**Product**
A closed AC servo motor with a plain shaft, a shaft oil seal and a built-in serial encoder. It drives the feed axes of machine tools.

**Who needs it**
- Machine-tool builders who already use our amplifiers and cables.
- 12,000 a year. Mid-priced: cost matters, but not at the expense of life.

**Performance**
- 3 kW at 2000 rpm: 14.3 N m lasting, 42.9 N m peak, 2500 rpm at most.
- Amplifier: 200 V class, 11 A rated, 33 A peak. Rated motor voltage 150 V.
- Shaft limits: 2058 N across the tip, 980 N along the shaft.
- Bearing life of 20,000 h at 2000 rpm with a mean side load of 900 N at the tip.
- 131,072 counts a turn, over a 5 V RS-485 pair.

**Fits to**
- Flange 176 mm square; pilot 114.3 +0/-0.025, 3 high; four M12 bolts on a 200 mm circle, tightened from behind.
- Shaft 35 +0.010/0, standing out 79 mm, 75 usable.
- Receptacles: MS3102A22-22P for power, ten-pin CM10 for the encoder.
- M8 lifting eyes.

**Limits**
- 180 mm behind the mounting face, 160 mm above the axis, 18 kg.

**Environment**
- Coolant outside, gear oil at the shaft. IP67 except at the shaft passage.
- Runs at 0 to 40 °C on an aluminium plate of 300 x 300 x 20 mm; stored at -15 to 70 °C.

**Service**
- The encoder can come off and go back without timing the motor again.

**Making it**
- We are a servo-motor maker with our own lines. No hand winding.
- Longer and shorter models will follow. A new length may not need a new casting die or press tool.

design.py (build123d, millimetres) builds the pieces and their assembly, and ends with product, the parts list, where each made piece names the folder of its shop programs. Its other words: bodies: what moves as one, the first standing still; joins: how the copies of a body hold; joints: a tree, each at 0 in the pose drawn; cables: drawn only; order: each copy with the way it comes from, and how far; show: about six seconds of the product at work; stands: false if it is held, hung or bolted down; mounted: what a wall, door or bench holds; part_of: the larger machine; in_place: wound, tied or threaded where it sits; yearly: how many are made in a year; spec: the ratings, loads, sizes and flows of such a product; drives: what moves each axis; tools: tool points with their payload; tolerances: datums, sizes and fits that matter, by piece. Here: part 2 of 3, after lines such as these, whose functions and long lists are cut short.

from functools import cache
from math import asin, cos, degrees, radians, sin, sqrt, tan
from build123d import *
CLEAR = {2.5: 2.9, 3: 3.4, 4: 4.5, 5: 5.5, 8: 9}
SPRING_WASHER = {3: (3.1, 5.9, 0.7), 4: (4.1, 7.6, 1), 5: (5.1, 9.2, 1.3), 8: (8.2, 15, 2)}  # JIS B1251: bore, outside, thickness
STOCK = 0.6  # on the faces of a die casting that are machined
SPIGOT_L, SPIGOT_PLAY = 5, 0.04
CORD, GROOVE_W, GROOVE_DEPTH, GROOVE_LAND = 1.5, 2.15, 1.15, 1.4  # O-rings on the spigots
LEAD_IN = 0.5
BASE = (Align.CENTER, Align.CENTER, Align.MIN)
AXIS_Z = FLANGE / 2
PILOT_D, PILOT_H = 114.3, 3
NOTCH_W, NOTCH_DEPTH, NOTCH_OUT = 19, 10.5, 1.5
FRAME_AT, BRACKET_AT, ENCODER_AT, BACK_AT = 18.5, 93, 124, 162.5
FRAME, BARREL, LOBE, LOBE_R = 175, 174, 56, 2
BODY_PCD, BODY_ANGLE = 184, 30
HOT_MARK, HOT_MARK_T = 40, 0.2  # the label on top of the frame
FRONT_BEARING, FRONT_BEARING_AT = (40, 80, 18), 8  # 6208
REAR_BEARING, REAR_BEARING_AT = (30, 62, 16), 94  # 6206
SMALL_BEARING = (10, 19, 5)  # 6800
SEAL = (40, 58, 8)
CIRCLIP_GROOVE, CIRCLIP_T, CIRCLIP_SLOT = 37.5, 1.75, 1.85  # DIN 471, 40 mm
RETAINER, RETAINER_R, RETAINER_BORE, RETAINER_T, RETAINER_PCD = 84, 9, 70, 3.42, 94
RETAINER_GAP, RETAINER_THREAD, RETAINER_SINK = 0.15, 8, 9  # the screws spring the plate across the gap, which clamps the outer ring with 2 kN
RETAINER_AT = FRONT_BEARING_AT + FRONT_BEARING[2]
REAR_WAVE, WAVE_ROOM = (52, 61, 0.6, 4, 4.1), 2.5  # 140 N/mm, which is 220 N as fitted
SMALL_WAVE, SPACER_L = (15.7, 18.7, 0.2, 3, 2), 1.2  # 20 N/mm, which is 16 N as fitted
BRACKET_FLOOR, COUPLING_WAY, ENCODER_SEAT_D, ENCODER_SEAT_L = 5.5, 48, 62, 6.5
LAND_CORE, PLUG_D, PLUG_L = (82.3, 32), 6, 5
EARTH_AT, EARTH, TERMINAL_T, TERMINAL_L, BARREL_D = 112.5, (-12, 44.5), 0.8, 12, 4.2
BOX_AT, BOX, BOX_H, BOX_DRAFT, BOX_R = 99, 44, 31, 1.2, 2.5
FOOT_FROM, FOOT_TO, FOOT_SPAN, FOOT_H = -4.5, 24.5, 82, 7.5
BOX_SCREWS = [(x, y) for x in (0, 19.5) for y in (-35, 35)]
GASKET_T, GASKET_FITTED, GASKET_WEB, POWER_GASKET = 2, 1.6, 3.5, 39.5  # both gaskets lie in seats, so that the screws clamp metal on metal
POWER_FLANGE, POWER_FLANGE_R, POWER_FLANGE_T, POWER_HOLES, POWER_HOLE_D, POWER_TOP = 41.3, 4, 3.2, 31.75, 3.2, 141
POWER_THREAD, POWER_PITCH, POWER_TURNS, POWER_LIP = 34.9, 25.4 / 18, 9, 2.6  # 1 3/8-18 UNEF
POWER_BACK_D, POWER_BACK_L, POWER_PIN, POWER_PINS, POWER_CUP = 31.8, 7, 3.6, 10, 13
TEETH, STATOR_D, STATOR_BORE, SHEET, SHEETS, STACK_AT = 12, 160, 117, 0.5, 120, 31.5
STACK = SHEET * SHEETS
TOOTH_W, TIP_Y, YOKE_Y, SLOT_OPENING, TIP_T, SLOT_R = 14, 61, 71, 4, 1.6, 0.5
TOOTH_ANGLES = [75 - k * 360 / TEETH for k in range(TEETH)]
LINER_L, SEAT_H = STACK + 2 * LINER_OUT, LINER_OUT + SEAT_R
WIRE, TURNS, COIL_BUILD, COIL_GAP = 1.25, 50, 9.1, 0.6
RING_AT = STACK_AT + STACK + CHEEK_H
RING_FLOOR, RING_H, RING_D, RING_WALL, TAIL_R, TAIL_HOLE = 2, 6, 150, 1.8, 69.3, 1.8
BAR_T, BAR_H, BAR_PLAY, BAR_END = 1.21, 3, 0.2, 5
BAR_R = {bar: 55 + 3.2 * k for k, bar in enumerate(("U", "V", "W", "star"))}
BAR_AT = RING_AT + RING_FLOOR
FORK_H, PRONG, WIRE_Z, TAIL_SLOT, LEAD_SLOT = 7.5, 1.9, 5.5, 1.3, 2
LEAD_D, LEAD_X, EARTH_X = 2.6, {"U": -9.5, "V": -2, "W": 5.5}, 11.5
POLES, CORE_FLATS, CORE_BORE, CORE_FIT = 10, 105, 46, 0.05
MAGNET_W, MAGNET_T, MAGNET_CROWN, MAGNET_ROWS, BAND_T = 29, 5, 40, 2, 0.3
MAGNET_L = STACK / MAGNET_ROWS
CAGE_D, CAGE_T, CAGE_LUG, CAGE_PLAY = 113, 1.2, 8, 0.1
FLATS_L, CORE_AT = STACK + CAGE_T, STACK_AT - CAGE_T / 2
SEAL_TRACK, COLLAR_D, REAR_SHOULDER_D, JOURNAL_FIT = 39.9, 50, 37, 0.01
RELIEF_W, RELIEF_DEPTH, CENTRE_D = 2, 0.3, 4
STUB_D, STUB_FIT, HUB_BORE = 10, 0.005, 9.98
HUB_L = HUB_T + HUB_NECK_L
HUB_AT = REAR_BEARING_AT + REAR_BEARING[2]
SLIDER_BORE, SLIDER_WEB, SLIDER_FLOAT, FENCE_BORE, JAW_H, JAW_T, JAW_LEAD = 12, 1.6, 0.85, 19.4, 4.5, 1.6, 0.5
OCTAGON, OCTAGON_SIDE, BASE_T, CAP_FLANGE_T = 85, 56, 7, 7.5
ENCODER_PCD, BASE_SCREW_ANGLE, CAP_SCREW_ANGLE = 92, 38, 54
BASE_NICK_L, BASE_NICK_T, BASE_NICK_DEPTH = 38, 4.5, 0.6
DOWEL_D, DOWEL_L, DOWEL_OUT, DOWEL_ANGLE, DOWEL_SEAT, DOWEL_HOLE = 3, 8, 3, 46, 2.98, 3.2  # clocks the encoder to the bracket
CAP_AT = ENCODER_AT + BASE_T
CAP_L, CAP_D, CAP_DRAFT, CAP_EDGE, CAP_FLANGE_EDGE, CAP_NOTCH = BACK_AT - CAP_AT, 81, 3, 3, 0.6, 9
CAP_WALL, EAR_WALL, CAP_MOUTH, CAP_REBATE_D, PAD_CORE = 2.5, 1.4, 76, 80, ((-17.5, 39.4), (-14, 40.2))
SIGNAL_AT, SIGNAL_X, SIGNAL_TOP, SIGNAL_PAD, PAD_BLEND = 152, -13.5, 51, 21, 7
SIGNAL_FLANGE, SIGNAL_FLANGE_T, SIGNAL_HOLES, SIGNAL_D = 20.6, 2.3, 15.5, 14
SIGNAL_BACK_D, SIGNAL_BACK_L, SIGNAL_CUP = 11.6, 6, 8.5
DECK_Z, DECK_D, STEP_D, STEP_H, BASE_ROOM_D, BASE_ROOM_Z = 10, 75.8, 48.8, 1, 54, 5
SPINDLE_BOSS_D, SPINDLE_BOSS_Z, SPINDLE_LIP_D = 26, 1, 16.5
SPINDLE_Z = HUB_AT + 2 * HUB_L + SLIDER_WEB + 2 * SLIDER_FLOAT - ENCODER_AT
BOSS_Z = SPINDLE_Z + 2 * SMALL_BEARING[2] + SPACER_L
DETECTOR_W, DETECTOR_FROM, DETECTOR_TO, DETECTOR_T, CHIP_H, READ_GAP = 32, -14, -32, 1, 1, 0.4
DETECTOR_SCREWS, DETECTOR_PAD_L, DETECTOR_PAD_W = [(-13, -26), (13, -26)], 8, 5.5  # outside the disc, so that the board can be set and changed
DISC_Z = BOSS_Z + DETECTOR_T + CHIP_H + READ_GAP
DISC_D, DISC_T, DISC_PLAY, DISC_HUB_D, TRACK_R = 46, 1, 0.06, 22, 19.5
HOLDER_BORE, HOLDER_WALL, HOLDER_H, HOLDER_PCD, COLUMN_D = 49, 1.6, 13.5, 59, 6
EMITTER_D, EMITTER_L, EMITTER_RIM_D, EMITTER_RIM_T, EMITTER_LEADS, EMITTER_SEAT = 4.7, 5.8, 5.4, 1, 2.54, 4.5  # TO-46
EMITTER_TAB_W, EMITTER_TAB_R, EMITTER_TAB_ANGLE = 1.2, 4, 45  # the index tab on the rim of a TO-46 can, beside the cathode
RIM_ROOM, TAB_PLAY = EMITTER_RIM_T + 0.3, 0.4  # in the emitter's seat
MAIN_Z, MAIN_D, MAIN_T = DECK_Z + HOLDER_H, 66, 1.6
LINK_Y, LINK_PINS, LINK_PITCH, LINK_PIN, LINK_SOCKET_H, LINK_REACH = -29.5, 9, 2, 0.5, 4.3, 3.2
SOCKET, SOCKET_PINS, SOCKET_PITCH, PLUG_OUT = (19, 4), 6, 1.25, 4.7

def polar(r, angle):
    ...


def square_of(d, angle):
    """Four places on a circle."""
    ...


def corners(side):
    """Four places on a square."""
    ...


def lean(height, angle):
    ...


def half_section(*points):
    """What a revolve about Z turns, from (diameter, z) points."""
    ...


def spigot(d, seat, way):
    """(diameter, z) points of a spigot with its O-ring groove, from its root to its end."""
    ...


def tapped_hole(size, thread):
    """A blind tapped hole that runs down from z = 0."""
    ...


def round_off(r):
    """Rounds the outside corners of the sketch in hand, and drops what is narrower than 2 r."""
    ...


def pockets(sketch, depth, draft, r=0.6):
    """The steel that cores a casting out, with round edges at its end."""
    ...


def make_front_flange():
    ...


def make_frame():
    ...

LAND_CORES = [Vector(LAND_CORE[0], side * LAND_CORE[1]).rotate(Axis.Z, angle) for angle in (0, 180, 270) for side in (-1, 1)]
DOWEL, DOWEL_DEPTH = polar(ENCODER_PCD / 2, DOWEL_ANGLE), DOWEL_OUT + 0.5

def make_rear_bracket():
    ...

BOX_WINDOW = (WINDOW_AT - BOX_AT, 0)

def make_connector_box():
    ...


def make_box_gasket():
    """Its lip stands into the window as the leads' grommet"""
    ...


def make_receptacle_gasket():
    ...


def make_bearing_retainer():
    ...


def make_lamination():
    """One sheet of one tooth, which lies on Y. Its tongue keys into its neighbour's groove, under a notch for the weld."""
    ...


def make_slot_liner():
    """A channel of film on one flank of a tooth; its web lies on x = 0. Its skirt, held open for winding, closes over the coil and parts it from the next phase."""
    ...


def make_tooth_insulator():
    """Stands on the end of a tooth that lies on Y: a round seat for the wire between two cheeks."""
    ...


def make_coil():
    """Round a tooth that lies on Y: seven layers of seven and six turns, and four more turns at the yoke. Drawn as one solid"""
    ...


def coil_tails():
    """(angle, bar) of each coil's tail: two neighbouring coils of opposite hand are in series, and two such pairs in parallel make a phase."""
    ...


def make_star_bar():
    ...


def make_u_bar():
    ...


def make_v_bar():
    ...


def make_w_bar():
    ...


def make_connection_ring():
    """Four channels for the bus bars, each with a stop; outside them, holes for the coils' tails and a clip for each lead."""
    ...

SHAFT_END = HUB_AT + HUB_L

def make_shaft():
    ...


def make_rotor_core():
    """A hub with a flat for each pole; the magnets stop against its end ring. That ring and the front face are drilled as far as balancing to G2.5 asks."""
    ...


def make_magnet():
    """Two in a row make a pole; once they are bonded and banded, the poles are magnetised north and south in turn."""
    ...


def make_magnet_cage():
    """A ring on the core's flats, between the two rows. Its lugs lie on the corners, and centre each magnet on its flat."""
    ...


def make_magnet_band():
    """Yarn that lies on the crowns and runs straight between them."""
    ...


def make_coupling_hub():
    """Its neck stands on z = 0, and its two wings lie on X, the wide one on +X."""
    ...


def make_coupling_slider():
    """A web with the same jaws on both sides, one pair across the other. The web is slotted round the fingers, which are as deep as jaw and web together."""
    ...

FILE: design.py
# ---------------------------------------------------------------- encoder

def octagon():
    with BuildSketch() as outline:
        Rectangle(OCTAGON, OCTAGON)
        chamfer(outline.vertices(), (OCTAGON - OCTAGON_SIDE) / 2)
        fillet(outline.vertices(), 2)
    return outline.sketch


@cache
def base_casting():
    """The encoder base as it leaves the die."""
    front, parting, top = -SPIGOT_L - STOCK, BASE_T + STOCK, BOSS_Z + STOCK
    with BuildPart() as base:
        extrude(Plane.XY.offset(parting) * octagon(), -parting - STOCK, taper=1.8)
        with BuildSketch(Plane.XY.offset(-STOCK)):
            with Locations((-OCTAGON / 2 - 2 + BASE_NICK_DEPTH + 0.2, 0)):
                RectangleRounded(4, BASE_NICK_L + 2, 1)
        extrude(amount=BASE_NICK_T + STOCK, taper=2.5, mode=Mode.SUBTRACT)
        # Pilot, deck, bearing boss and the detector board's pads
        revolve(half_section((0, front), (ENCODER_SEAT_D + 1, front), (ENCODER_SEAT_D + 1.5, 0), (DECK_D + 1.5, BASE_T), (DECK_D + 1, DECK_Z), (STEP_D, DECK_Z), (STEP_D - 0.6, DECK_Z + STEP_H),
                             (SPINDLE_BOSS_D + 0.6, DECK_Z + STEP_H), (SPINDLE_BOSS_D, top), (0, top)), Axis.Z)
        with BuildSketch(Plane.XY.offset(DECK_Z)):
            with Locations([(x, y + DETECTOR_PAD_L / 2) for x, y in DETECTOR_SCREWS]):
                SlotCenterToCenter(DETECTOR_PAD_L, DETECTOR_PAD_W, rotation=90)
        extrude(amount=top - DECK_Z, taper=5)
        revolve(half_section((0, front), (BASE_ROOM_D + 0.6, front), (BASE_ROOM_D - 0.6, BASE_ROOM_Z - 1), (BASE_ROOM_D - 2.6, BASE_ROOM_Z), (SPINDLE_BOSS_D + 2.8, BASE_ROOM_Z), (SPINDLE_BOSS_D + 0.8, BASE_ROOM_Z - 1),
                             (SPINDLE_BOSS_D, SPINDLE_BOSS_Z), (SPINDLE_LIP_D, SPINDLE_BOSS_Z), (SPINDLE_LIP_D - 0.4, SPINDLE_Z + STOCK), (SMALL_BEARING[1] - 2, SPINDLE_Z + STOCK), (SMALL_BEARING[1] - 0.7, top), (0, top)), Axis.Z, mode=Mode.SUBTRACT)
        # A cored ring round the pilot
        inner, outer = ENCODER_SEAT_D + 3, OCTAGON - 6
        revolve(half_section((inner, -STOCK), (outer, -STOCK), (outer - 0.6, BASE_ROOM_Z - 2), (outer - 2.6, BASE_ROOM_Z - 1), (inner + 2.6, BASE_ROOM_Z - 1), (inner + 0.6, BASE_ROOM_Z - 2)), Axis.Z, mode=Mode.SUBTRACT)
    return base.part


BASE_SPIGOT = spigot(ENCODER_SEAT_D - SPIGOT_PLAY, 0, -1)
BASE_DECK = [(DECK_D - 2 * LEAD_IN, DECK_Z), (DECK_D, DECK_Z - LEAD_IN), (DECK_D, BASE_T), (ENCODER_PCD + 14, BASE_T)]
BASE_BEARING_SEAT = [(SMALL_BEARING[1] + 2 * LEAD_IN, BOSS_Z), (SMALL_BEARING[1] + 0.02, BOSS_Z - LEAD_IN), (SMALL_BEARING[1] + 0.02, SPINDLE_Z), (SPINDLE_LIP_D - 1, SPINDLE_Z)]
HOLDER_THREAD, DETECTOR_THREAD = 6, 5


@cache
def make_encoder_base():
    out, front = ENCODER_PCD + 14, -SPIGOT_L - 2
    with BuildPart() as base:
        add(base_casting())
        revolve(half_section((out, 0), *BASE_SPIGOT, (0, -SPIGOT_L), (0, front), (out, front)), Axis.Z, mode=Mode.SUBTRACT)
        revolve(half_section(*BASE_DECK, (out, BOSS_Z + 2), (0, BOSS_Z + 2), (0, BOSS_Z), (DECK_D - 2 * LEAD_IN, BOSS_Z)), Axis.Z, mode=Mode.SUBTRACT)
        revolve(half_section((0, BOSS_Z), *BASE_BEARING_SEAT, (0, SPINDLE_Z)), Axis.Z, mode=Mode.SUBTRACT)
        with Locations(square_of(ENCODER_PCD, BASE_SCREW_ANGLE)):
            Hole(CLEAR[4] / 2)
        with Locations(square_of(ENCODER_PCD, CAP_SCREW_ANGLE)):
            Hole(3 / 2)
        with Locations(DOWEL):
            Hole(DOWEL_SEAT / 2)
        with Locations([(x, y, DECK_Z) for x, y in square_of(HOLDER_PCD, 45)]):
            add(tapped_hole(2.5, HOLDER_THREAD), mode=Mode.SUBTRACT)
        with Locations([(x, y, BOSS_Z) for x, y in DETECTOR_SCREWS]):
            add(tapped_hole(2, DETECTOR_THREAD), mode=Mode.SUBTRACT)
    return base.part


SIGNAL_SEAT = Plane((SIGNAL_X, OCTAGON / 2, SIGNAL_AT - CAP_AT), x_dir=(0, 0, 1), z_dir=(0, 1, 0))


@cache
def cap_side_holes():
    """What the receptacle takes in the cap's pad: its bore, the room for its O-ring and four pilot holes"""
    with BuildPart() as holes:
        revolve(half_section((0, 0), (14.8, 0), (14.8, -0.8), (SIGNAL_BACK_D + 0.4, -0.8), (SIGNAL_BACK_D + 0.1, -12), (0, -12)), Axis.Z)
        with BuildSketch():
            with Locations(corners(SIGNAL_HOLES)):
                Circle(0.9)
        extrude(amount=-5.3, taper=0.6)
    return SIGNAL_SEAT * holes.part


@cache
def cap_cores():
    """The hollows under the cap's ears, and the deeper one under its pad"""
    with BuildSketch() as ears:
        Rectangle(OCTAGON - 2 * EAR_WALL, OCTAGON - 2 * EAR_WALL)
        Circle(CAP_REBATE_D / 2 + EAR_WALL, mode=Mode.SUBTRACT)
        with PolarLocations(ENCODER_PCD / 2, 4, 45):
            Rectangle(ENCODER_PCD / 2, 22, mode=Mode.SUBTRACT)
        round_off(0.8)
        with PolarLocations(CAP_REBATE_D / 2 + EAR_WALL + 1.3, 4, 48):
            Circle(1.3)
    with BuildSketch() as pad:
        SlotCenterPoint(*PAD_CORE, 2.2)
    return pockets(ears.sketch, CAP_FLANGE_T - CAP_WALL, 1), pockets(pad.sketch, SIGNAL_AT - CAP_AT - SIGNAL_HOLES / 2 - 2, 1)


CAP_CEILING = CAP_L - CAP_WALL
CAP_CROWN = CAP_MOUTH - 2 * lean(CAP_CEILING, CAP_DRAFT) + 0.4
CAP_ROOM = [(0, 0), (CAP_REBATE_D, 0), (CAP_REBATE_D, GROOVE_DEPTH), (CAP_MOUTH + 0.1, GROOVE_DEPTH), (CAP_CROWN, CAP_CEILING - 1), (CAP_CROWN - 2, CAP_CEILING), (0, CAP_CEILING)]


@cache
def make_encoder_cap():
    with BuildPart() as cap:
        with BuildSketch(Plane.XY.offset(CAP_FLANGE_T)):
            Circle(CAP_D / 2)
        extrude(amount=CAP_L - CAP_FLANGE_T, taper=CAP_DRAFT)
        fillet(cap.edges().sort_by(Axis.Z)[-1], CAP_EDGE)
        # The flange, notched round the screws of the base
        with BuildSketch(mode=Mode.PRIVATE) as flange:
            add(octagon())
            for k, (x, y) in enumerate(square_of(ENCODER_PCD, BASE_SCREW_ANGLE)):
                with Locations(Location((x, y), 45 + 90 * k)):
                    with Locations((CAP_NOTCH / 2, 0)):
                        SlotCenterToCenter(CAP_NOTCH, CAP_NOTCH, mode=Mode.SUBTRACT)
            round_off(1)
        with BuildPart():
            extrude(flange.sketch, CAP_FLANGE_T, taper=1)
            fillet(edges().group_by(Axis.Z)[-1], CAP_FLANGE_EDGE)
        # The pad for the receptacle; its near side blends into the cup, and the cup's round edge fades out along it
        for z, sunk in ((0, 0.1), (CAP_L - CAP_EDGE * 2 / 3, 0.2), (CAP_L, CAP_EDGE)):
            grow = lean(CAP_L - z, 0.6)
            near, far = SIGNAL_X - SIGNAL_PAD / 2 - grow, SIGNAL_X + SIGNAL_PAD / 2 + grow
            cup = CAP_D / 2 - lean(z - CAP_FLANGE_T, CAP_DRAFT) - sunk
            centre = Vector(near - PAD_BLEND, sqrt((cup + PAD_BLEND) ** 2 - (near - PAD_BLEND) ** 2))
            with BuildSketch(Plane.XY.offset(z)):
                with BuildLine():
                    side = Polyline(centre.normalized() * cup, (far, CAP_D / 4), (far, OCTAGON / 2), (near, OCTAGON / 2), (near, centre.Y))
                    TangentArc(side @ 1, side @ 0, tangent=(0, -1))
                make_face()
        loft(ruled=True)
        # Inside, with the rebate for the O-ring and a rib under the two inner pilot holes
        with BuildPart(mode=Mode.SUBTRACT):
            revolve(half_section(*CAP_ROOM), Axis.Z)
            with BuildSketch(Plane.XY.offset(CAP_CEILING)):
                with Locations((SIGNAL_X + SIGNAL_HOLES / 2, CAP_MOUTH / 2)):
                    RectangleRounded(5, 6, 1)
            extrude(amount=CAP_FLANGE_T + 3 - CAP_CEILING, taper=1, mode=Mode.SUBTRACT)
        add([cap_side_holes(), *cap_cores()], mode=Mode.SUBTRACT)
        with BuildSketch():
            with Locations(square_of(ENCODER_PCD, CAP_SCREW_ANGLE)):
                Circle(CLEAR[3] / 2 + 0.1)
        extrude(amount=CAP_FLANGE_T, taper=0.7, mode=Mode.SUBTRACT)
    return cap.part


SPINDLE_FROM, SPINDLE_TO, SPINDLE_NECK, DISC_HUB_Z = SPINDLE_Z - HUB_L, DISC_Z + DISC_T + 1, 12.6, BOSS_Z + 0.7
SPINDLE_FRONT = [(STUB_D + STUB_FIT - 2 * LEAD_IN, SPINDLE_FROM), (STUB_D + STUB_FIT, SPINDLE_FROM + LEAD_IN), (STUB_D + STUB_FIT, BOSS_Z), (SPINDLE_NECK, BOSS_Z), (SPINDLE_NECK, DISC_HUB_Z), (DISC_HUB_D, DISC_HUB_Z), (DISC_HUB_D, DISC_Z)]
SPINDLE_REAR = [(STUB_D - 2 * LEAD_IN, SPINDLE_TO), (STUB_D, SPINDLE_TO - LEAD_IN), (STUB_D, DISC_Z), (DISC_HUB_D, DISC_Z)]
SPINDLE_RELIEF = 1.1


def make_encoder_shaft():
    with BuildPart() as shaft:
        revolve(half_section((0, SPINDLE_FROM), *SPINDLE_FRONT, *SPINDLE_REAR[-2::-1], (0, SPINDLE_TO)), Axis.Z)
        neck = STUB_D - 2 * RELIEF_DEPTH
        revolve(half_section((neck, BOSS_Z), (SPINDLE_NECK, BOSS_Z), (SPINDLE_NECK, BOSS_Z - SPINDLE_RELIEF), (neck, BOSS_Z - SPINDLE_RELIEF)), Axis.Z, mode=Mode.SUBTRACT)
    return shaft.part


SPACER_D, SPACER_BORE = 12.5, STUB_D + 0.1


def make_bearing_spacer():
    """Between the inner rings: they and the hub are pressed home against the spindle's shoulder, and no force passes the balls"""
    with BuildPart() as spacer:
        with BuildSketch():
            Circle(SPACER_D / 2)
            Circle(SPACER_BORE / 2, mode=Mode.SUBTRACT)
        extrude(amount=SPACER_L)
    return spacer.part


def tab_notch():
    """Room for the emitter's index tab, open through the wall of its seat"""
    with BuildPart() as notch:
        with BuildSketch(Plane.XY.offset(HOLDER_H)):
            with Locations((0, -TRACK_R)):
                Rectangle(EMITTER_TAB_R + 2 * TAB_PLAY, EMITTER_TAB_W + 2 * TAB_PLAY, rotation=EMITTER_TAB_ANGLE, align=(Align.MIN, Align.CENTER))
        extrude(amount=-RIM_ROOM, taper=3)
    return notch.part


@cache
def make_emitter_holder():
    """The dust ring round the disc, with the emitter's seat and four columns for the main board"""
    outside, draft = HOLDER_BORE + 2 * HOLDER_WALL, 2 * lean(HOLDER_H, 0.6)
    with BuildPart() as holder:
        revolve(half_section((HOLDER_BORE, 0), (outside, 0), (outside + draft, HOLDER_H), (HOLDER_BORE - draft, HOLDER_H)), Axis.Z)
        with BuildSketch(Plane.XY.offset(HOLDER_H)):
            with PolarLocations(HOLDER_PCD / 2, 4, 45):
                Circle(COLUMN_D / 2)
                with Locations((-COLUMN_D / 2, 0)):
                    Rectangle(2, 2)
        extrude(amount=-HOLDER_H, taper=0.6)
        with BuildSketch(Plane.XY.offset(HOLDER_H)):
            with Locations((0, -TRACK_R)):
                Circle(EMITTER_RIM_D / 2 + HOLDER_WALL - 0.2)
                Rectangle(4, HOLDER_BORE / 2 - TRACK_R + 1, align=(Align.CENTER, Align.MAX))
        extrude(amount=-EMITTER_SEAT, taper=1)
        with BuildSketch(Plane.XY.offset(HOLDER_H)):
            with PolarLocations(HOLDER_PCD / 2, 4, 45):
                Circle(CLEAR[2.5] / 2 + 0.1)
        extrude(amount=-HOLDER_H, taper=0.6, mode=Mode.SUBTRACT)
        with Locations((0, -TRACK_R, HOLDER_H)):
            CounterBoreHole(EMITTER_D / 2 + 0.05, EMITTER_RIM_D / 2 + 0.15, RIM_ROOM)
        add(tab_notch(), mode=Mode.SUBTRACT)
        with BuildSketch():  # the way out for the detector board
            with Locations((0, -HOLDER_BORE / 2)):
                Rectangle(DETECTOR_W + 1, 14)
        extrude(amount=BOSS_Z + DETECTOR_T + 1 - DECK_Z, taper=1, mode=Mode.SUBTRACT)
    return holder.part


LINK_HOLES = [((k - (LINK_PINS - 1) / 2) * LINK_PITCH, LINK_Y) for k in range(LINK_PINS)]
EMITTER_HOLES = [(side * EMITTER_LEADS / 2, -TRACK_R) for side in (-1, 1)]


def make_detector_board():
    with BuildPart() as board:
        with BuildSketch():
            with Locations((0, (DETECTOR_FROM + DETECTOR_TO) / 2)):
                RectangleRounded(DETECTOR_W, DETECTOR_FROM - DETECTOR_TO, 2)
        extrude(amount=DETECTOR_T)
        with Locations(DETECTOR_SCREWS):
            Hole(2.2 / 2)
        with Locations(LINK_HOLES):
            Hole(0.8 / 2)
    return board.part


def make_main_board():
    with BuildPart() as board:
        with BuildSketch():
            Circle(MAIN_D / 2)
        extrude(amount=MAIN_T)
        with Locations(square_of(HOLDER_PCD, 45)):
            Hole(2.7 / 2)
        with Locations(LINK_HOLES):
            Hole(0.8 / 2)
        with Locations(EMITTER_HOLES):
            Hole(0.7 / 2)
    return board.part


# ---------------------------------------------------------------- bought parts

def socket_screw(size, length):
    """ISO 4762"""
    head, key = {2.5: (4.5, 2), 3: (5.5, 2.5), 4: (7, 3), 5: (8.5, 4), 8: (13, 6)}[size]
    tip = min(0.12 * size, 0.6)
    with BuildPart() as screw:
        revolve(half_section((0, -length), (size - 2 * tip, -length), (size, tip - length), (size, 0), (head, 0), (head, 0.9 * size), (0.9 * head, size), (0, size)), Axis.Z)
        with BuildSketch(Plane.XY.offset(size)):
            RegularPolygon(key / 2, 6, major_radius=False)
        extrude(amount=-0.55 * size, mode=Mode.SUBTRACT)
    return screw.part


def sunk_screw(size, length):
    """ISO 10642; the top of its head lies on z = 0."""
    head, tip = 2.24 * size, 0.1 * size
    with BuildPart() as screw:
        revolve(half_section((0, -length), (size - 2 * tip, -length), (size, tip - length), (size, (size - head) / 2), (head, 0), (0, 0)), Axis.Z)
        with BuildSketch():
            RegularPolygon(0.625 * size / 2, 6, major_radius=False)
        extrude(amount=-0.44 * size, mode=Mode.SUBTRACT)
    return screw.part


def pan_screw(size, length):
    """ISO 7045, or a thread-forming screw of 2.2"""
    head, high = {2: (4, 1.6), 2.2: (4.2, 1.8), 2.5: (5, 2.1), 3: (5.6, 2.4), 4: (8, 3.1)}[size]
    tip = 0.12 * size
    point = [(0.4, -length), (size, 0.8 * size - length)] if size == 2.2 else [(size - 2 * tip, -length), (size, tip - length)]
    with BuildPart() as screw:
        revolve(half_section((0, -length), *point, (size, 0), (head, 0), (head, high), (0, high)), Axis.Z)
        fillet(screw.edges().sort_by(Axis.Z)[-1], 0.55 * high)
        with BuildSketch(Plane.XY.offset(high)):
            Rectangle(0.55 * head, 0.13 * head)
            Rectangle(0.13 * head, 0.55 * head)
        extrude(amount=-0.55 * high, mode=Mode.SUBTRACT)
    return screw.part


def washer(bore, outside, thickness, split=False):
    with BuildPart() as ring:
        with BuildSketch():
            Circle(outside / 2)
            Circle(bore / 2, mode=Mode.SUBTRACT)
            if split:
                Rectangle(outside, thickness / 3, align=(Align.MIN, Align.CENTER), mode=Mode.SUBTRACT)
        extrude(amount=thickness)
    return ring.part


def o_ring(bore, cord):
    with BuildPart() as ring:
        Torus((bore + cord) / 2, cord / 2)
    return ring.part


def bearing_rings(bore, outside, width):
    """A deep-groove ball bearing: its inner ring, and its outer ring with balls and seals as one solid"""
    edge, land, rim, pitch, ball = 1, bore + 0.32 * (outside - bore), outside - 0.26 * (outside - bore), (bore + outside) / 2, 0.3 * (outside - bore)
    with BuildPart() as inner:
        revolve(half_section((bore + 2 * edge, 0), (land, 0), (land, width), (bore + 2 * edge, width), (bore, width - edge), (bore, edge)), Axis.Z)
        with Locations((0, 0, width / 2)):
            Torus(pitch / 2, ball / 2 + 0.02, mode=Mode.SUBTRACT)
    with BuildPart() as outer:
        revolve(half_section((land + 0.1, 0.6), (rim, 0.6), (rim, 0), (outside - 2 * edge, 0), (outside, edge), (outside, width - edge), (outside - 2 * edge, width), (rim, width), (rim, width - 0.6), (land + 0.1, width - 0.6)), Axis.Z)
        with Locations((0, 0, width / 2)):
            Torus(pitch / 2, ball / 2)
    return inner.part, outer.part


def small_bearing_rings():
    """A 6800-2Z, with C3 clearance because its thin inner ring is pressed on."""
    bore, outside, width = SMALL_BEARING
    with BuildPart() as outer:
        revolve(half_section((13, 0.3), (16.2, 0.3), (16.2, 0), (outside - 0.6, 0), (outside, 0.3), (outside, width - 0.3), (outside - 0.6, width), (16.2, width), (16.2, width - 0.3), (13, width - 0.3)), Axis.Z)
    return washer(bore, 12.9, width), outer.part


def make_oil_seal():
    """Its main lip points to the machine's oil, and a dust lip to the bearing."""
    bore, outside, width = SEAL
    lip = SEAL_TRACK - 0.3
    with BuildPart() as seal:
        revolve(half_section((outside - 1, 0), (outside + 0.08, 0.8), (outside + 0.08, width - 0.6), (outside - 1.2, width), (bore + 3, width), (lip, width - 0.3), (bore + 2.4, width - 1.8), (bore + 2, 4), (lip, 2.4),
                             (bore + 1.6, 1), (bore + 6, 1), (bore + 6, width - 2.5), (outside - 4, width - 2.5), (outside - 4, 0)), Axis.Z)
    return seal.part


def make_circlip():
    """DIN 471, 40 x 1.75, as it lies in its groove."""
    with BuildPart() as clip:
        with BuildSketch():
            with Locations((0, -0.9)):
                Circle(CIRCLIP_GROOVE / 2 + 3.5)
            with Locations((0, CIRCLIP_GROOVE / 2 + 2)):
                RectangleRounded(14, 7.5, 2)
            Circle(CIRCLIP_GROOVE / 2, mode=Mode.SUBTRACT)
            Rectangle(3, CIRCLIP_GROOVE, align=(Align.CENTER, Align.MIN), mode=Mode.SUBTRACT)
            with Locations([(side * 4.2, CIRCLIP_GROOVE / 2 + 2.8) for side in (-1, 1)]):
                Circle(1.25, mode=Mode.SUBTRACT)
        extrude(amount=CIRCLIP_T)
    return clip.part


def wave_washer(sizes, room):
    """As fitted, and drawn a little into the two faces that it presses apart."""
    bore, outside, thickness, waves, _ = sizes
    rise = room / 2 - thickness / 4
    with BuildPart() as wave:
        with BuildPart(mode=Mode.PRIVATE) as one:
            for phase in range(0, 361, 30):
                with BuildSketch(Plane.XZ.rotated((0, 0, phase / waves))):
                    with Locations(((bore + outside) / 4, rise * sin(radians(phase)))):
                        Rectangle((outside - bore) / 2, thickness)
            loft()
        with PolarLocations(0, waves):
            add(one.part)
    return wave.part


def make_core_plug():
    """Tapered like its hole, and squeezed 0.1 a side. The frame's end overlaps it, and keeps it in."""
    with BuildPart() as plug:
        Cone(PLUG_D / 2 + 0.1, PLUG_D / 2 + 0.1 - lean(PLUG_L, 2), PLUG_L, align=BASE)
    return plug.part


def make_hot_mark():
    """A label that lies ahead of the connector box"""
    with BuildPart() as mark:
        with BuildSketch():
            RectangleRounded(HOT_MARK, HOT_MARK, 3)
        extrude(amount=HOT_MARK_T)
    return mark.part


def dowel_pin(d, length):
    """ISO 2338"""
    with BuildPart() as pin:
        Cylinder(d / 2, length, align=BASE)
        chamfer(pin.edges().filter_by(GeomType.CIRCLE), 0.1 * d)
    return pin.part


POWER_SEAT = FRAME / 2 + BOX_H


def make_power_receptacle():
    """Shell and insert; the flange bears on z = 0. Its thread is drawn as rings"""
    top, neck = POWER_TOP - POWER_SEAT, POWER_THREAD - 1.6
    start = top - POWER_LIP - POWER_TURNS * POWER_PITCH
    ridges = [(d, start + (k + part) * POWER_PITCH) for k in range(POWER_TURNS) for d, part in ((neck, 0.06), (POWER_THREAD, 0.42), (POWER_THREAD, 0.58), (neck, 0.94))]
    with BuildPart() as shell:
        with BuildSketch():
            RectangleRounded(POWER_FLANGE, POWER_FLANGE, POWER_FLANGE_R)
            with Locations(corners(POWER_HOLES)):
                Circle(POWER_HOLE_D / 2, mode=Mode.SUBTRACT)
        extrude(amount=POWER_FLANGE_T)
        revolve(half_section((0, -POWER_BACK_L), (POWER_BACK_D, -POWER_BACK_L), (POWER_BACK_D, 0), (neck, 0), *ridges, (neck, top - 0.4), (neck - 0.8, top), (30.2, top), (30.2, 5), (0, 5)), Axis.Z)
        with Locations((14.6, 0, 5)):  # the key that clocks the plug; in insert 22-22 it lies between contacts D and A, and A to D run clockwise on the pins' face
            Box(2, 2.4, top - 7, align=BASE)
        with Locations(corners(POWER_PINS)):
            Hole(POWER_PIN / 2)
    return shell.part


def make_power_contact():
    with BuildPart() as pin:
        revolve(half_section((0, 4 - POWER_CUP), (LEAD_D + 0.2, 4 - POWER_CUP), (LEAD_D + 0.2, -POWER_CUP), (5, -POWER_CUP), (5, -POWER_BACK_L), (POWER_PIN, -POWER_BACK_L), (POWER_PIN, 17), (2, 18), (0, 18)), Axis.Z)
    return pin.part


SIGNAL_PINS = [(x, y) for x, ys in ((-2, (-2, 0, 2)), (0, (-3, -1, 1, 3)), (2, (-2, 0, 2))) for y in ys]  # pins 1 to 10


def make_encoder_receptacle():
    """Ten ways, and two slots for the plug's lock; the flange bears on z = 0. Its thread is drawn as rings"""
    top = SIGNAL_TOP - OCTAGON / 2
    ridges = [(d, 3.6 + k + part) for k in range(4) for d, part in ((SIGNAL_D - 0.9, 0.05), (SIGNAL_D, 0.4), (SIGNAL_D, 0.6), (SIGNAL_D - 0.9, 0.95))]
    with BuildPart() as shell:
        revolve(half_section((0, -SIGNAL_BACK_L), (SIGNAL_BACK_D, -SIGNAL_BACK_L), (SIGNAL_BACK_D, 0), (SIGNAL_D - 0.9, 0), *ridges, (SIGNAL_D - 0.9, top), (10.4, top), (10.4, 2), (0, 2)), Axis.Z)
        with PolarLocations(SIGNAL_D / 2 + 0.9, 2, -60):
            with Locations((0, 0, SIGNAL_FLANGE_T)):
                Cylinder(2.2, top, align=BASE, mode=Mode.SUBTRACT)
        with BuildSketch():
            RectangleRounded(SIGNAL_FLANGE, SIGNAL_FLANGE, 2)
            with Locations(corners(SIGNAL_HOLES)):
                Circle(2.4 / 2, mode=Mode.SUBTRACT)
            Circle(5.2, mode=Mode.SUBTRACT)
        extrude(amount=SIGNAL_FLANGE_T)
        with Locations([(x, y, -SIGNAL_CUP) for x, y in SIGNAL_PINS]):
            Cylinder(0.5, SIGNAL_CUP + top - 2, align=BASE)
    return shell.part


def make_earth_terminal():
    """A ring terminal for M4; its barrel points along Y."""
    with BuildPart() as terminal:
        with BuildSketch():
            Circle(4.25)
            Rectangle(4, 8, align=(Align.CENTER, Align.MIN))
            Circle(4.3 / 2, mode=Mode.SUBTRACT)
        extrude(amount=TERMINAL_T)
        with BuildSketch(Plane.XZ.offset(-TERMINAL_L)):
            with Locations((0, BARREL_D / 2)):
                Circle(BARREL_D / 2)
        extrude(amount=5)
    return terminal.part


def make_emitter():
    """A TO-46 can with a collimating lens. Its insulating foot lies on z = 0, and it shines toward -Z."""
    foot, lens = EMITTER_RIM_T / 2, 1.3
    with BuildPart() as emitter:
        revolve(half_section((0, 0), (EMITTER_D, 0), (EMITTER_D, -foot), (EMITTER_RIM_D, -foot), (EMITTER_RIM_D, -EMITTER_RIM_T), (EMITTER_D, -EMITTER_RIM_T), (EMITTER_D, lens - EMITTER_L), (0, lens - EMITTER_L)), Axis.Z)
        with BuildSketch(Plane.XY.offset(-foot)):
            Rectangle(EMITTER_TAB_R, EMITTER_TAB_W, rotation=EMITTER_TAB_ANGLE, align=(Align.MIN, Align.CENTER))
        extrude(amount=foot - EMITTER_RIM_T)
        with Locations((0, 0, -EMITTER_L)):
            Sphere(EMITTER_D / 2 - 0.15, align=BASE)
        with GridLocations(EMITTER_LEADS, 0, 2, 1):
            Cylinder(0.25, MAIN_T + 1, align=BASE)
    return emitter.part


LINK_PLACES = [(x, 0) for x, y in LINK_HOLES]


def make_board_link():
    """A pin strip whose lower spacer stands on the detector board, and whose pins reach into the socket."""
    mouth = MAIN_Z - LINK_SOCKET_H - BOSS_Z - DETECTOR_T
    with BuildPart() as link:
        with Locations((0, 0, 0), (0, 0, mouth - 2)):
            Box(LINK_PINS * LINK_PITCH, LINK_PITCH, 1.5, align=BASE)
        with BuildSketch(Plane.XY.offset(-DETECTOR_T - 1)):
            with Locations(LINK_PLACES):
                Rectangle(LINK_PIN, LINK_PIN)
        extrude(amount=DETECTOR_T + 1 + mouth + LINK_REACH)
    return link.part


def make_link_socket():
    """Hangs under the main board, whose underside is z = 0."""
    with BuildPart() as socket:
        with BuildSketch():
            Rectangle(LINK_PINS * LINK_PITCH + 0.4, LINK_PITCH + 0.4)
        extrude(amount=-LINK_SOCKET_H)
        for z, depth, mode in ((-LINK_SOCKET_H, LINK_REACH + 0.6, Mode.SUBTRACT), (0, MAIN_T + 1, Mode.ADD)):
            with BuildSketch(Plane.XY.offset(z)):
                with Locations(LINK_PLACES):
                    Rectangle(LINK_PIN, LINK_PIN)
            extrude(amount=depth, mode=mode)
    return socket.part


def plug_body():
    """JST GH, with the barb of its latch."""
    with BuildPart() as plug:
        with Locations((0, -1.85, 0.7)):
            Box(8.7, 5.7, 2.8, align=BASE)
        with Locations((0, -1.85, 3.5)):
            Box(3.4, 5.7, 0.3, align=BASE)
        with BuildSketch(Plane.YZ):
            Polygon((-1.2, 3.8), (0, 3.8), (-1.2, 4.15), align=None)
        extrude(amount=1, both=True)
    return plug.part


def make_board_socket():
    """JST GH, side entry; its mouth looks to -Y."""
    with BuildPart() as socket:
        with Locations((0, -0.425, 0)):
            Box(10.75, 4.05, 4.25, align=BASE)
        add(plug_body(), mode=Mode.SUBTRACT)
        with Locations((0, -0.6, 3.5)):
            Box(2.2, 1.3, 1, align=BASE, mode=Mode.SUBTRACT)
    return socket.part


def make_code_disc():
    """Its chrome side faces the detector. Within the play of its bore it is set true to 0.005 on the running spindle, and fixed by UV glue."""
    return washer(STUB_D + DISC_PLAY, DISC_D, DISC_T)


def at(x, across=0, up=0, turn=0, flip=False):
    """The place of a piece that lies along the axis, x behind the mounting face; flip turns it end for end."""
    return Pos(x, across, AXIS_Z + up) * Plane.YZ.location * Rot(0, 0, turn) * Rot(0, 180 * flip, 0)


def upright(x, across, up):
    return Location((x, across, AXIS_Z + up))


def point(x, across=0, up=0):
    return [x, across, AXIS_Z + up]


if __name__ == "__main__":
    front_inner, front_outer = bearing_rings(*FRONT_BEARING)
    rear_inner, rear_outer = bearing_rings(*REAR_BEARING)
    small_inner, small_outer = small_bearing_rings()

    lamination, liner, insulator, coil, magnet = make_lamination(), make_slot_liner(), make_tooth_insulator(), make_coil(), make_magnet()
    hub, contact, core_plug = make_coupling_hub(), make_power_contact(), make_core_plug()
    spring = {size: washer(*sizes, split=True) for size, sizes in SPRING_WASHER.items()}
    spring_t = {size: sizes[2] for size, sizes in SPRING_WASHER.items()}
    plain_washer = washer(3.2, 7, 0.5)
    front_screw, rear_screw, retainer_screw, box_screw = socket_screw(8, 25), socket_screw(8, 50), sunk_screw(4, 10), socket_screw(5, 16)
    power_screw, base_screw, board_screw = socket_screw(3, 10), socket_screw(4, 16), socket_screw(2.5, 20)
    cap_screw, detector_screw, signal_screw = pan_screw(3, 14), pan_screw(2, 5), pan_screw(2.2, 7)
    body_holes, base_holes, cap_holes = square_of(BODY_PCD, BODY_ANGLE), square_of(ENCODER_PCD, BASE_SCREW_ANGLE), square_of(ENCODER_PCD, CAP_SCREW_ANGLE)
    middle, groove = STACK_AT + STACK / 2, GROOVE_LAND + GROOVE_W / 2
    small_at = [ENCODER_AT + SPINDLE_Z + k * (SMALL_BEARING[2] + SPACER_L) for k in range(2)]

    assembly = Compound(children=[
        at(FRAME_AT) * make_frame(),  # Frame-1
        at(0) * make_front_flange(),  # Front flange-1
        at(BRACKET_AT) * make_rear_bracket(),  # Rear bracket-1
        *[at(BRACKET_AT, p.X, p.Y) * core_plug for p in LAND_CORES],  # Core plug
        *[at(x) * o_ring(163, CORD) for x in (FRAME_AT - groove, BRACKET_AT + groove)],  # Frame O-ring
        *[at(NOTCH_DEPTH, *p, flip=True) * spring[8] for p in body_holes],  # Spring washer M8
        *[at(ENCODER_AT, *p) * spring[8] for p in body_holes],  # Spring washer M8
        *[at(NOTCH_DEPTH - spring_t[8], *p, flip=True) * front_screw for p in body_holes],  # Front screw
        *[at(ENCODER_AT + spring_t[8], *p) * rear_screw for p in body_holes],  # Rear screw
        *[at(STACK_AT + k * SHEET, turn=a - 90) * lamination for a in TOOTH_ANGLES for k in range(SHEETS)],  # Stator lamination
        *[at(middle, turn=a - 90, flip=f) * Pos(TOOTH_W / 2, TIP_Y) * liner for a in TOOTH_ANGLES for f in (False, True)],  # Slot liner
        *[at(STACK_AT, turn=a - 90, flip=True) * insulator for a in TOOTH_ANGLES],  # Tooth insulator
        *[at(STACK_AT + STACK, turn=a - 90) * insulator for a in TOOTH_ANGLES],  # Tooth insulator
        *[at(middle, turn=a - 90) * coil for a in TOOTH_ANGLES],  # Stator coil
        at(RING_AT) * make_connection_ring(),  # Connection ring-1
        at(BAR_AT) * make_star_bar(),  # Star bus bar-1
        at(BAR_AT) * make_u_bar(),  # U bus bar-1
        at(BAR_AT) * make_v_bar(),  # V bus bar-1
        at(BAR_AT) * make_w_bar(),  # W bus bar-1
        at(0) * make_shaft(),  # Shaft-1
        at(CORE_AT) * make_rotor_core(),  # Rotor core-1
        at(middle) * make_magnet_cage(),  # Magnet cage-1
        *[at(CORE_AT + row * (MAGNET_L + CAGE_T), turn=k * 360 / POLES) * Pos(0, CORE_FLATS / 2) * magnet for row in range(MAGNET_ROWS) for k in range(POLES)],  # Magnet
        at(CORE_AT) * make_magnet_band(),  # Magnet band-1
        at(FRONT_BEARING_AT) * front_inner,  # Front bearing inner ring-1
        at(FRONT_BEARING_AT) * front_outer,  # Front bearing outer ring-1
        at(FRONT_BEARING_AT - CIRCLIP_T) * make_circlip(),  # Circlip-1
        at(RETAINER_AT) * make_bearing_retainer(),  # Bearing retainer-1
        *[at(RETAINER_AT + RETAINER_T - (RETAINER_SINK - 2.24 * 4) / 2, *p) * retainer_screw for p in square_of(RETAINER_PCD, 45)],  # Retainer screw, thread lock
        at(-PILOT_H) * make_oil_seal(),  # Oil seal-1
        at(REAR_BEARING_AT) * rear_inner,  # Rear bearing inner ring-1
        at(REAR_BEARING_AT) * rear_outer,  # Rear bearing outer ring-1
        at(HUB_AT + WAVE_ROOM / 2) * wave_washer(REAR_WAVE, WAVE_ROOM),  # Wave washer-1
        at(EARTH_AT - TERMINAL_T, *EARTH, turn=-90) * make_earth_terminal(),  # Earth terminal-1
        at(EARTH_AT - TERMINAL_T, *EARTH, flip=True) * spring[4],  # Spring washer M4-1
        at(EARTH_AT - TERMINAL_T - spring_t[4], *EARTH, flip=True) * socket_screw(4, 8),  # Earth screw-1
        upright(BOX_AT + BOX_WINDOW[0], 0, FRAME / 2) * make_box_gasket(),  # Box gasket-1
        upright(BOX_AT, 0, FRAME / 2) * make_connector_box(),  # Connector box-1
        *[upright(BOX_AT + x, y, FRAME / 2 + FOOT_H) * spring[5] for x, y in BOX_SCREWS],  # Spring washer M5
        *[upright(BOX_AT + x, y, FRAME / 2 + FOOT_H + spring_t[5]) * box_screw for x, y in BOX_SCREWS],  # Box screw
        upright(BOX_AT, 0, POWER_SEAT - GASKET_FITTED) * make_receptacle_gasket(),  # Receptacle gasket-1
        upright(BOX_AT, 0, POWER_SEAT) * make_power_receptacle(),  # Power receptacle-1
        *[upright(BOX_AT + x, y, POWER_SEAT) * contact for x, y in corners(POWER_PINS)],  # Power contact
        *[upright(BOX_AT + x, y, POWER_SEAT + POWER_FLANGE_T) * spring[3] for x, y in corners(POWER_HOLES)],  # Spring washer M3
        *[upright(BOX_AT + x, y, POWER_SEAT + POWER_FLANGE_T + spring_t[3]) * power_screw for x, y in corners(POWER_HOLES)],  # Power receptacle screw
        at(HUB_AT) * hub,  # Coupling hub-1
        at(SHAFT_END + SLIDER_FLOAT + SLIDER_WEB / 2, turn=-90) * make_coupling_slider(),  # Coupling slider-1
        at(small_at[0], turn=90, flip=True) * hub,  # Coupling hub-2
        at(ENCODER_AT) * make_encoder_base(),  # Encoder base-1
        at(ENCODER_AT - DOWEL_OUT, *DOWEL) * dowel_pin(DOWEL_D, DOWEL_L),  # Encoder dowel-1
        at(ENCODER_AT - groove) * o_ring(59, CORD),  # Base O-ring-1
        *[at(CAP_AT, *p) * spring[4] for p in base_holes],  # Spring washer M4
        *[at(CAP_AT + spring_t[4], *p) * base_screw for p in base_holes],  # Base screw
        *[at(x) * small_inner for x in small_at],  # Encoder bearing inner ring
        *[at(x) * small_outer for x in small_at],  # Encoder bearing outer ring
        at(small_at[0] + SMALL_BEARING[2]) * make_bearing_spacer(),  # Bearing spacer-1
        at(small_at[1] - SPACER_L / 2) * wave_washer(SMALL_WAVE, SPACER_L),  # Encoder wave washer-1
        at(ENCODER_AT) * make_encoder_shaft(),  # Encoder shaft-1
        at(ENCODER_AT + DISC_Z) * make_code_disc(),  # Code disc-1
        at(ENCODER_AT + BOSS_Z) * make_detector_board(),  # Detector board-1
        *[at(ENCODER_AT + BOSS_Z + DETECTOR_T, *p) * detector_screw for p in DETECTOR_SCREWS],  # Detector screw, thread lock
        at(ENCODER_AT + BOSS_Z + DETECTOR_T, 0, LINK_Y) * make_board_link(),  # Board link-1
        at(ENCODER_AT + MAIN_Z, 0, LINK_Y) * make_link_socket(),  # Link socket-1
        at(ENCODER_AT + DECK_Z) * make_emitter_holder(),  # Emitter holder-1
        at(ENCODER_AT + MAIN_Z, 0, -TRACK_R) * make_emitter(),  # Emitter-1
        at(ENCODER_AT + MAIN_Z) * make_main_board(),  # Main board-1
        *[at(ENCODER_AT + MAIN_Z + MAIN_T, *p) * board_screw for p in square_of(HOLDER_PCD, 45)],  # Board screw, thread lock
        at(ENCODER_AT + MAIN_Z + MAIN_T, *SOCKET) * make_board_socket(),  # Board socket-1
        at(ENCODER_AT + MAIN_Z + MAIN_T, *SOCKET) * plug_body(),  # Board plug-1
        at(CAP_AT + CORD / 2 - 0.15) * o_ring(76, CORD),  # Cap O-ring-1
        at(CAP_AT) * make_encoder_cap(),  # Encoder cap-1
        *[at(CAP_AT + CAP_FLANGE_T, *p) * plain_washer for p in cap_holes],  # Washer M3
        *[at(CAP_AT + CAP_FLANGE_T + 0.5, *p) * spring[3] for p in cap_holes],  # Spring washer M3
        *[at(CAP_AT + CAP_FLANGE_T + 0.5 + spring_t[3], *p) * cap_screw for p in cap_holes],  # Cap screw
        upright(SIGNAL_AT, SIGNAL_X, OCTAGON / 2 - 0.4) * o_ring(12, 1),  # Receptacle O-ring-1
        upright(SIGNAL_AT, SIGNAL_X, OCTAGON / 2) * make_encoder_receptacle(),  # Encoder receptacle-1
        *[upright(SIGNAL_AT + x, SIGNAL_X + y, OCTAGON / 2 + SIGNAL_FLANGE_T) * signal_screw for x, y in corners(SIGNAL_HOLES)],  # Encoder receptacle screw
        upright((FRAME_AT + BOX_AT - BOX / 2) / 2, 0, FRAME / 2) * make_hot_mark(),  # Hot-surface mark-1
    ])


def made(folder, material, finish, **more):
    return {"folder": folder, "material": material, "finish": finish, **more}


def bought(name, finish, **more):
    return {"bought": name, "finish": finish, **more}


def copies(name, first, last=None):
    """Copies 1 to first, or first to last."""
    return [f"{name}-{k}" for k in (range(first, last + 1) if last else range(1, first + 1))]


def put(names, way, travel):
    return {"put": [names] if isinstance(names, str) else names, "from": way, "travel": travel}


def with_washers(screws, way, travel, *washers):
    """Each screw goes in with its washers, which are captive under its head."""
    tip = [-v for v in way]
    return [step for screw, *rings in zip(screws, *washers)
            for step in ({"group": f"{screw} with washers", "steps": [{"put": [screw]}, *[put(ring, tip, travel) for ring in rings]]}, put(f"@{screw} with washers", way, travel))]


def sheet(tooth, k):
    return f"Stator lamination-{tooth * SHEETS + k + 1}"


def wound_tooth(tooth):
    """A tooth is stacked, insulated and wound aside, and then slides into the ring."""
    name = f"tooth {tooth + 1}"
    return [{"group": name, "steps": [
        {"put": [sheet(tooth, 0)]},
        *[put(sheet(tooth, k), REAR, 2) for k in range(1, SHEETS)],
        put(f"Tooth insulator-{tooth + 1}", FRONT, 10),
        put(f"Tooth insulator-{TEETH + tooth + 1}", REAR, 10),
        put(copies("Slot liner", 2 * tooth + 1, 2 * tooth + 2), REAR, 80),
        {"put": [f"Stator coil-{tooth + 1}"], "in_place": "wound"},
    ]}, put(f"@{name}", REAR, 95)]


def wire(d, colour, *points):
    return {"d": d, "finish": colour, "through": [["housing", place, way] for place, way in points]}


def wave_name(sizes, room, newtons):
    bore, outside, thickness, waves, free = sizes
    return f"wave spring washer {bore} x {outside} x {thickness}, {waves} waves, {free} free, {newtons} N at {room}"


def fit(d, z, size, ra=0.8):
    """A round face that is held to its size."""
    return {"at": [0, d / 2, z], "size": size, "ra": ra}


def seat(d, z, size, position=0.04, ra=0.8):
    """A round face that also runs true to its piece's datums."""
    return {**fit(d, z, size, ra), "position": position}


def shoulder(d, z, place=0.05):
    """A plane face that is held to its place along the axis."""
    return {"at": [0, d / 2, z], "place": place}


def groove_root(d, land, way):
    """The floor of the O-ring's groove in a spigot."""
    return fit(d - 2 * GROOVE_DEPTH, land + way * (GROOVE_LAND + GROOVE_W / 2), [-0.05, 0.05], 1.6)


RATED_TORQUE, PEAK_TORQUE, RADIAL_LOAD, AXIAL_LOAD = 14.3, 42.9, 2058, 980
FRONT, REAR, UP, DOWN = [-1, 0, 0], [1, 0, 0], [0, 0, 1], [0, 0, -1]
BLACK, ZINC, GENERAL = "black paint", "zinc steel", "ISO 2768-mK"
POWER_PLUG = "power receptacle MS3102A22-22P, 4 pins, 46 A 500 V"
BEARING_6208, BEARING_6206 = "ball bearing 6208-2RS C3, 40 x 80 x 18", "ball bearing 6206-2RS C3, 30 x 62 x 16, FKM seals and high-temperature grease for 150 C"
BEARING_6800 = "ball bearing 6800-2Z C3, 10 x 19 x 5"


# Each lead's loop in the connector box, as (to the rear, across, up) from the middle of the box's sole
LEAD_LOOPS = {"earth": [(6, 5, 1.5), (-5.5, 10.5, 12), (-15.5, 2.5, 17.5), (-10.5, -13, 15), (-0.5, -14, 8), (6, -3.5, 6.5)],
              "W": [(10.5, 3.5, -0.5), (-2, -12.5, 11), (3.5, -15.5, 20.5), (12.5, -11, 22), (15, 0, 12.5), (3, 5, 8)],
              "V": [(13.5, -0.5, -3), (13, 7, 3.5), (7.5, 14, 7), (-2, 15, 7), (-8.5, 8, 5.5), (-8, -1.5, 8.5)],
              "U": [(11.5, -2, 0.5), (12.5, 9, 10.5), (2, 16, 21.5), (-10.5, 13, 20), (-15.5, 3.5, 9.5), (-5, -4.5, 6)]}


def power_leads():
    """U, V, W and earth, fine-stranded in FEP: through the ring's clips and the window, and in a loop to the cups. The loops let the receptacle lift 35 mm for soldering."""
    level, (across, up) = EARTH_AT - TERMINAL_T + BARREL_D / 2, EARTH
    bend = EARTH_X - across - TERMINAL_L
    starts = {bar: [point(BAR_AT + WIRE_Z, x, up) for up in (sqrt((BAR_R[bar] + BAR_T / 2) ** 2 - x ** 2), RING_D / 2 - 0.5)] for bar, x in LEAD_X.items()}
    starts["earth"] = [point(level, EARTH_X, up + bend), point(level, EARTH_X, RING_D / 2 - 0.5)]
    leads = []
    for (name, loop), colour, (x, y) in zip(LEAD_LOOPS.items(), ("green", "black", "white", "red"), corners(POWER_PINS)):
        way = [starts[name][-1], *[point(BOX_AT + u, v, FRAME / 2 + h) for u, v, h in loop], point(BOX_AT + x, y, POWER_SEAT - POWER_CUP)]
        steps = [(Vector(b) - Vector(a)).normalized() for a, b in zip(way, way[1:])]
        headings = [list((a + b).normalized()) for a, b in zip(steps, steps[1:])]
        terminal = [(point(level, across + TERMINAL_L, up), [0, 1, 0])] if name == "earth" else []
        leads.append(wire(LEAD_D, f"{colour} plastic", *terminal, *[(place, UP) for place in starts[name]], *zip(way[1:-1], headings), (way[-1], UP)))
    return leads


def coil_wires():
    """Each coil's tail, up through the ring and over into its fork, and the link between the two coils of a pair."""
    r, seat_end, level = (TIP_Y + YOKE_Y) / 2, STACK_AT + STACK + SEAT_H, BAR_AT + WIRE_Z
    bend = TAIL_R - BAR_R["star"] - BAR_T / 2
    tails = [wire(WIRE, "copper", *[(point(x, *polar(TAIL_R, angle)), REAR) for x in (seat_end + COIL_BUILD, level - bend)],
                  *[(point(level, *polar(to, angle)), [0, *polar(-1, angle)]) for to in (TAIL_R - bend, BAR_R[bar] - BAR_T / 2)])
             for angle, bar in coil_tails()]
    links = [wire(WIRE, "copper", *[(point(seat_end + 4.5, *polar(r, between + side * 2.5)), [0, *polar(1, between - 90)]) for side in (1, -1)])
             for between in [a - 180 / TEETH for a in TOOTH_ANGLES[::2]]]
    return tails + links


# For each way of the main board's socket: the receptacle's pin, the wire's colour, and how far it rises to cross its neighbours
SIGNAL_WIRING = {"5 V": (8, "red", 2), "ground": (5, "black", 1), "serial A": (1, "blue", 3), "serial B": (2, "orange", 1), "battery": (4, "yellow", 1), "shield": (10, "green", 5)}


def encoder_wires():
    """From the plug on the main board in a loop, long enough to lift the cap, to the receptacle's cups."""
    level, mouth, wires = ENCODER_AT + MAIN_Z + MAIN_T + 2.1, SOCKET[1] - PLUG_OUT, []
    for k, (pin, colour, rise) in enumerate(SIGNAL_WIRING.values()):
        (x, y), out = SIGNAL_PINS[pin - 1], (k - (SOCKET_PINS - 1) / 2) * SOCKET_PITCH
        start, back = SOCKET[0] + out, SIGNAL_X - out
        wires.append(wire(0.9, f"{colour} rubber", (point(level, start, mouth), DOWN), (point(level + 2, (start + back) / 2, mouth - (start - back) / 2), [0, -1, 0]), (point(level + rise, back, mouth), UP),
                          (point(SIGNAL_AT + x, SIGNAL_X + y, OCTAGON / 2 - SIGNAL_CUP), UP)))
    return wires


product = {
    "name": "AC servo motor, 3 kW, 2000 rpm",
    "yearly": 12000,
    "pieces": {
        "Frame": made("frame", "aluminium 6063-T6", BLACK),
        "Front flange": made("front_flange", "aluminium A380", BLACK),
        "Rear bracket": made("rear_bracket", "aluminium A380", BLACK),
        "Connector box": made("connector_box", "aluminium A380", BLACK),
        "Box gasket": made("box_gasket", "rubber HNBR", "black rubber"),
        "Receptacle gasket": made("receptacle_gasket", "rubber HNBR", "black rubber"),
        "Bearing retainer": made("bearing_retainer", "structural steel S355", ZINC),
        "Stator lamination": made("stator_lamination", "electrical steel M400-50A", "steel"),
        "Slot liner": made("slot_liner", "PEN", "white plastic", flexible=True),
        "Tooth insulator": made("tooth_insulator", "PPS-GF40", "#e3d5b0 plastic"),
        "Connection ring": made("connection_ring", "PPS-GF40", "#e3d5b0 plastic"),
        "Star bus bar": made("star_bar", "copper", "copper"),
        "U bus bar": made("u_bar", "copper", "copper"),
        "V bus bar": made("v_bar", "copper", "copper"),
        "W bus bar": made("w_bar", "copper", "copper"),
        "Shaft": made("shaft", "steel C45", "steel"),  # the oil seal's track is induction hardened to about 55 HRC, and then ground
        "Rotor core": made("rotor_core", "structural steel S355", "steel"),
        "Magnet cage": made("magnet_cage", "PA6-GF30", "black plastic"),
        "Coupling hub": made("coupling_hub", "sintered steel", "steel"),
        "Coupling slider": made("coupling_slider", "PA6-GF30", "black plastic", flexible=True),
        "Encoder base": made("encoder_base", "aluminium A380", BLACK),
        "Encoder shaft": made("encoder_shaft", "stainless steel 303", "stainless steel"),
        "Bearing spacer": made("bearing_spacer", "stainless steel 303", "stainless steel"),
        "Emitter holder": made("emitter_holder", "PBT-GF30", "black plastic"),
        "Detector board": made("detector_board", "FR4", "green"),
        "Main board": made("main_board", "FR4", "green"),
        "Encoder cap": made("encoder_cap", "PBT-GF30 V0", "#1c1a19 plastic"),
        "Stator coil": bought(f"enamelled copper wire {WIRE} mm, grade 2, class F, {TURNS} turns wound on the tooth", "copper", material="copper", grams=105),
        "Magnet": bought("NdFeB magnet N42SH, loaf 29 x 30 x 5, epoxy coated", "nickel", material="NdFeB", grams=27),
        "Magnet band": bought("glass yarn tape with epoxy, wound under tension", "#d9d2a0 plastic", material="glass fibre and epoxy", grams=12),
        "Front bearing inner ring": bought(BEARING_6208, "steel", material="bearing steel 100Cr6", grams=110),
        "Front bearing outer ring": bought(BEARING_6208, "steel", material="bearing steel 100Cr6", grams=260),
        "Rear bearing inner ring": bought(BEARING_6206, "steel", material="bearing steel 100Cr6", grams=60),
        "Rear bearing outer ring": bought(BEARING_6206, "steel", material="bearing steel 100Cr6", grams=140),
        "Encoder bearing inner ring": bought(BEARING_6800, "steel", material="bearing steel 100Cr6", grams=1.7),
        "Encoder bearing outer ring": bought(BEARING_6800, "steel", material="bearing steel 100Cr6", grams=3.8),
        "Circlip": bought("circlip DIN 471, 40 x 1.75", "blackened steel", material="spring steel", grams=6, flexible=True),
        "Wave washer": bought(wave_name(REAR_WAVE, WAVE_ROOM, 220), "blackened steel", material="spring steel", grams=4, flexible=True),
        "Encoder wave washer": bought(wave_name(SMALL_WAVE, SPACER_L, 16), "blackened steel", material="spring steel", grams=0.1, flexible=True),
        "Encoder dowel": bought(f"ISO2338 {DOWEL_D}x{DOWEL_L}", "steel"),
        "Oil seal": bought("rotary shaft oil seal TC 40 x 58 x 8, NBR", "black rubber", material="rubber NBR", grams=18),
        "Core plug": bought(f"tapered rubber stopper {PLUG_D} x {PLUG_L}, HNBR", "black rubber", material="rubber HNBR", grams=0.2),
        "Frame O-ring": bought("ORING 163x1.5", "black rubber", material="rubber HNBR"),
        "Base O-ring": bought("ORING 59x1.5", "black rubber", material="rubber HNBR"),
        "Cap O-ring": bought("ORING 76x1.5", "black rubber", material="rubber HNBR"),
        "Receptacle O-ring": bought("ORING 12x1", "black rubber", material="rubber HNBR"),
        "Power receptacle": bought(POWER_PLUG, "#26262a paint", material="aluminium", grams=42),
        "Power contact": bought(POWER_PLUG, "brass", material="brass", grams=3),
        "Encoder receptacle": bought("encoder receptacle CM10-R10P, 10 pins, IP67", "nickel", material="zinc", grams=12),
        "Earth terminal": bought("ring terminal R2-4, 2 mm2, M4", "tin", material="copper", grams=1),
        "Code disc": bought("chrome-on-glass encoder code disc, 46 mm, three nonius tracks of 1024 lines, 17 bit, bore ground true to the tracks", "clear", material="glass", grams=4),
        "Emitter": bought("infrared encoder LED with collimating lens, TO-46, 850 nm, 20 mA", "nickel", material="steel", grams=0.3),
        "Board link": bought("board stacking pin header, 1 x 9, 2 mm pitch", "black plastic", material="brass", grams=1),
        "Link socket": bought("socket strip, 1 x 9, 2 mm pitch", "black plastic", material="PA9T", grams=0.4),
        "Board socket": bought("connector socket JST SM06B-GHS-TB", "white plastic", material="PA9T", grams=0.3),
        "Board plug": bought("connector plug JST GHR-06V-S", "white plastic", material="PBT", grams=0.2),
        "Hot-surface mark": bought(f"hot-surface warning label ISO 7010 W017, {HOT_MARK} x {HOT_MARK}, polyester for 150 C", "yellow plastic", material="PET", grams=0.4),
        "Front screw": bought("ISO4762 M8x25", ZINC),
        "Rear screw": bought("ISO4762 M8x50", ZINC),
        "Retainer screw, thread lock": bought("ISO10642 M4x10", ZINC),
        "Earth screw": bought("ISO4762 M4x8", ZINC),
        "Box screw": bought("ISO4762 M5x16", ZINC),
        "Power receptacle screw": bought("ISO4762 M3x10", ZINC),
        "Base screw": bought("ISO4762 M4x16", ZINC),
        "Board screw, thread lock": bought("ISO4762 M2.5x20", ZINC),
        "Cap screw": bought("ISO7045 M3x14", "nickel"),
        "Detector screw, thread lock": bought("ISO7045 M2x5", ZINC),
        "Encoder receptacle screw": bought("TAPPING 2.2x7", ZINC),
        "Washer M3": bought("ISO7089 M3", "nickel"),
        **{f"Spring washer M{size}": bought(f"spring lock washer JIS B1251 M{size}", ZINC, material="spring steel") for size in SPRING_WASHER},
    },
    "bodies": {
        "housing": ["Frame-1"],
        "rotor": ["Shaft-1", "Rotor core-1", "Magnet cage-1", *copies("Magnet", POLES * MAGNET_ROWS), "Magnet band-1", "Front bearing inner ring-1", "Rear bearing inner ring-1", "Circlip-1",
                  *copies("Coupling hub", 2), "Coupling slider-1", "Encoder shaft-1", *copies("Encoder bearing inner ring", 2), "Bearing spacer-1", "Code disc-1"],
    },
    "joints": [{"name": "shaft", "type": "hinge", "on": "housing", "moves": "rotor", "at": point(0), "axis": FRONT}],
    "drives": [{"joint": "shaft", "by": ["Stator coil-1", "Rotor core-1"], "rated": RATED_TORQUE, "peak": PEAK_TORQUE, "speed": 2500 * 6, "brake": False}],
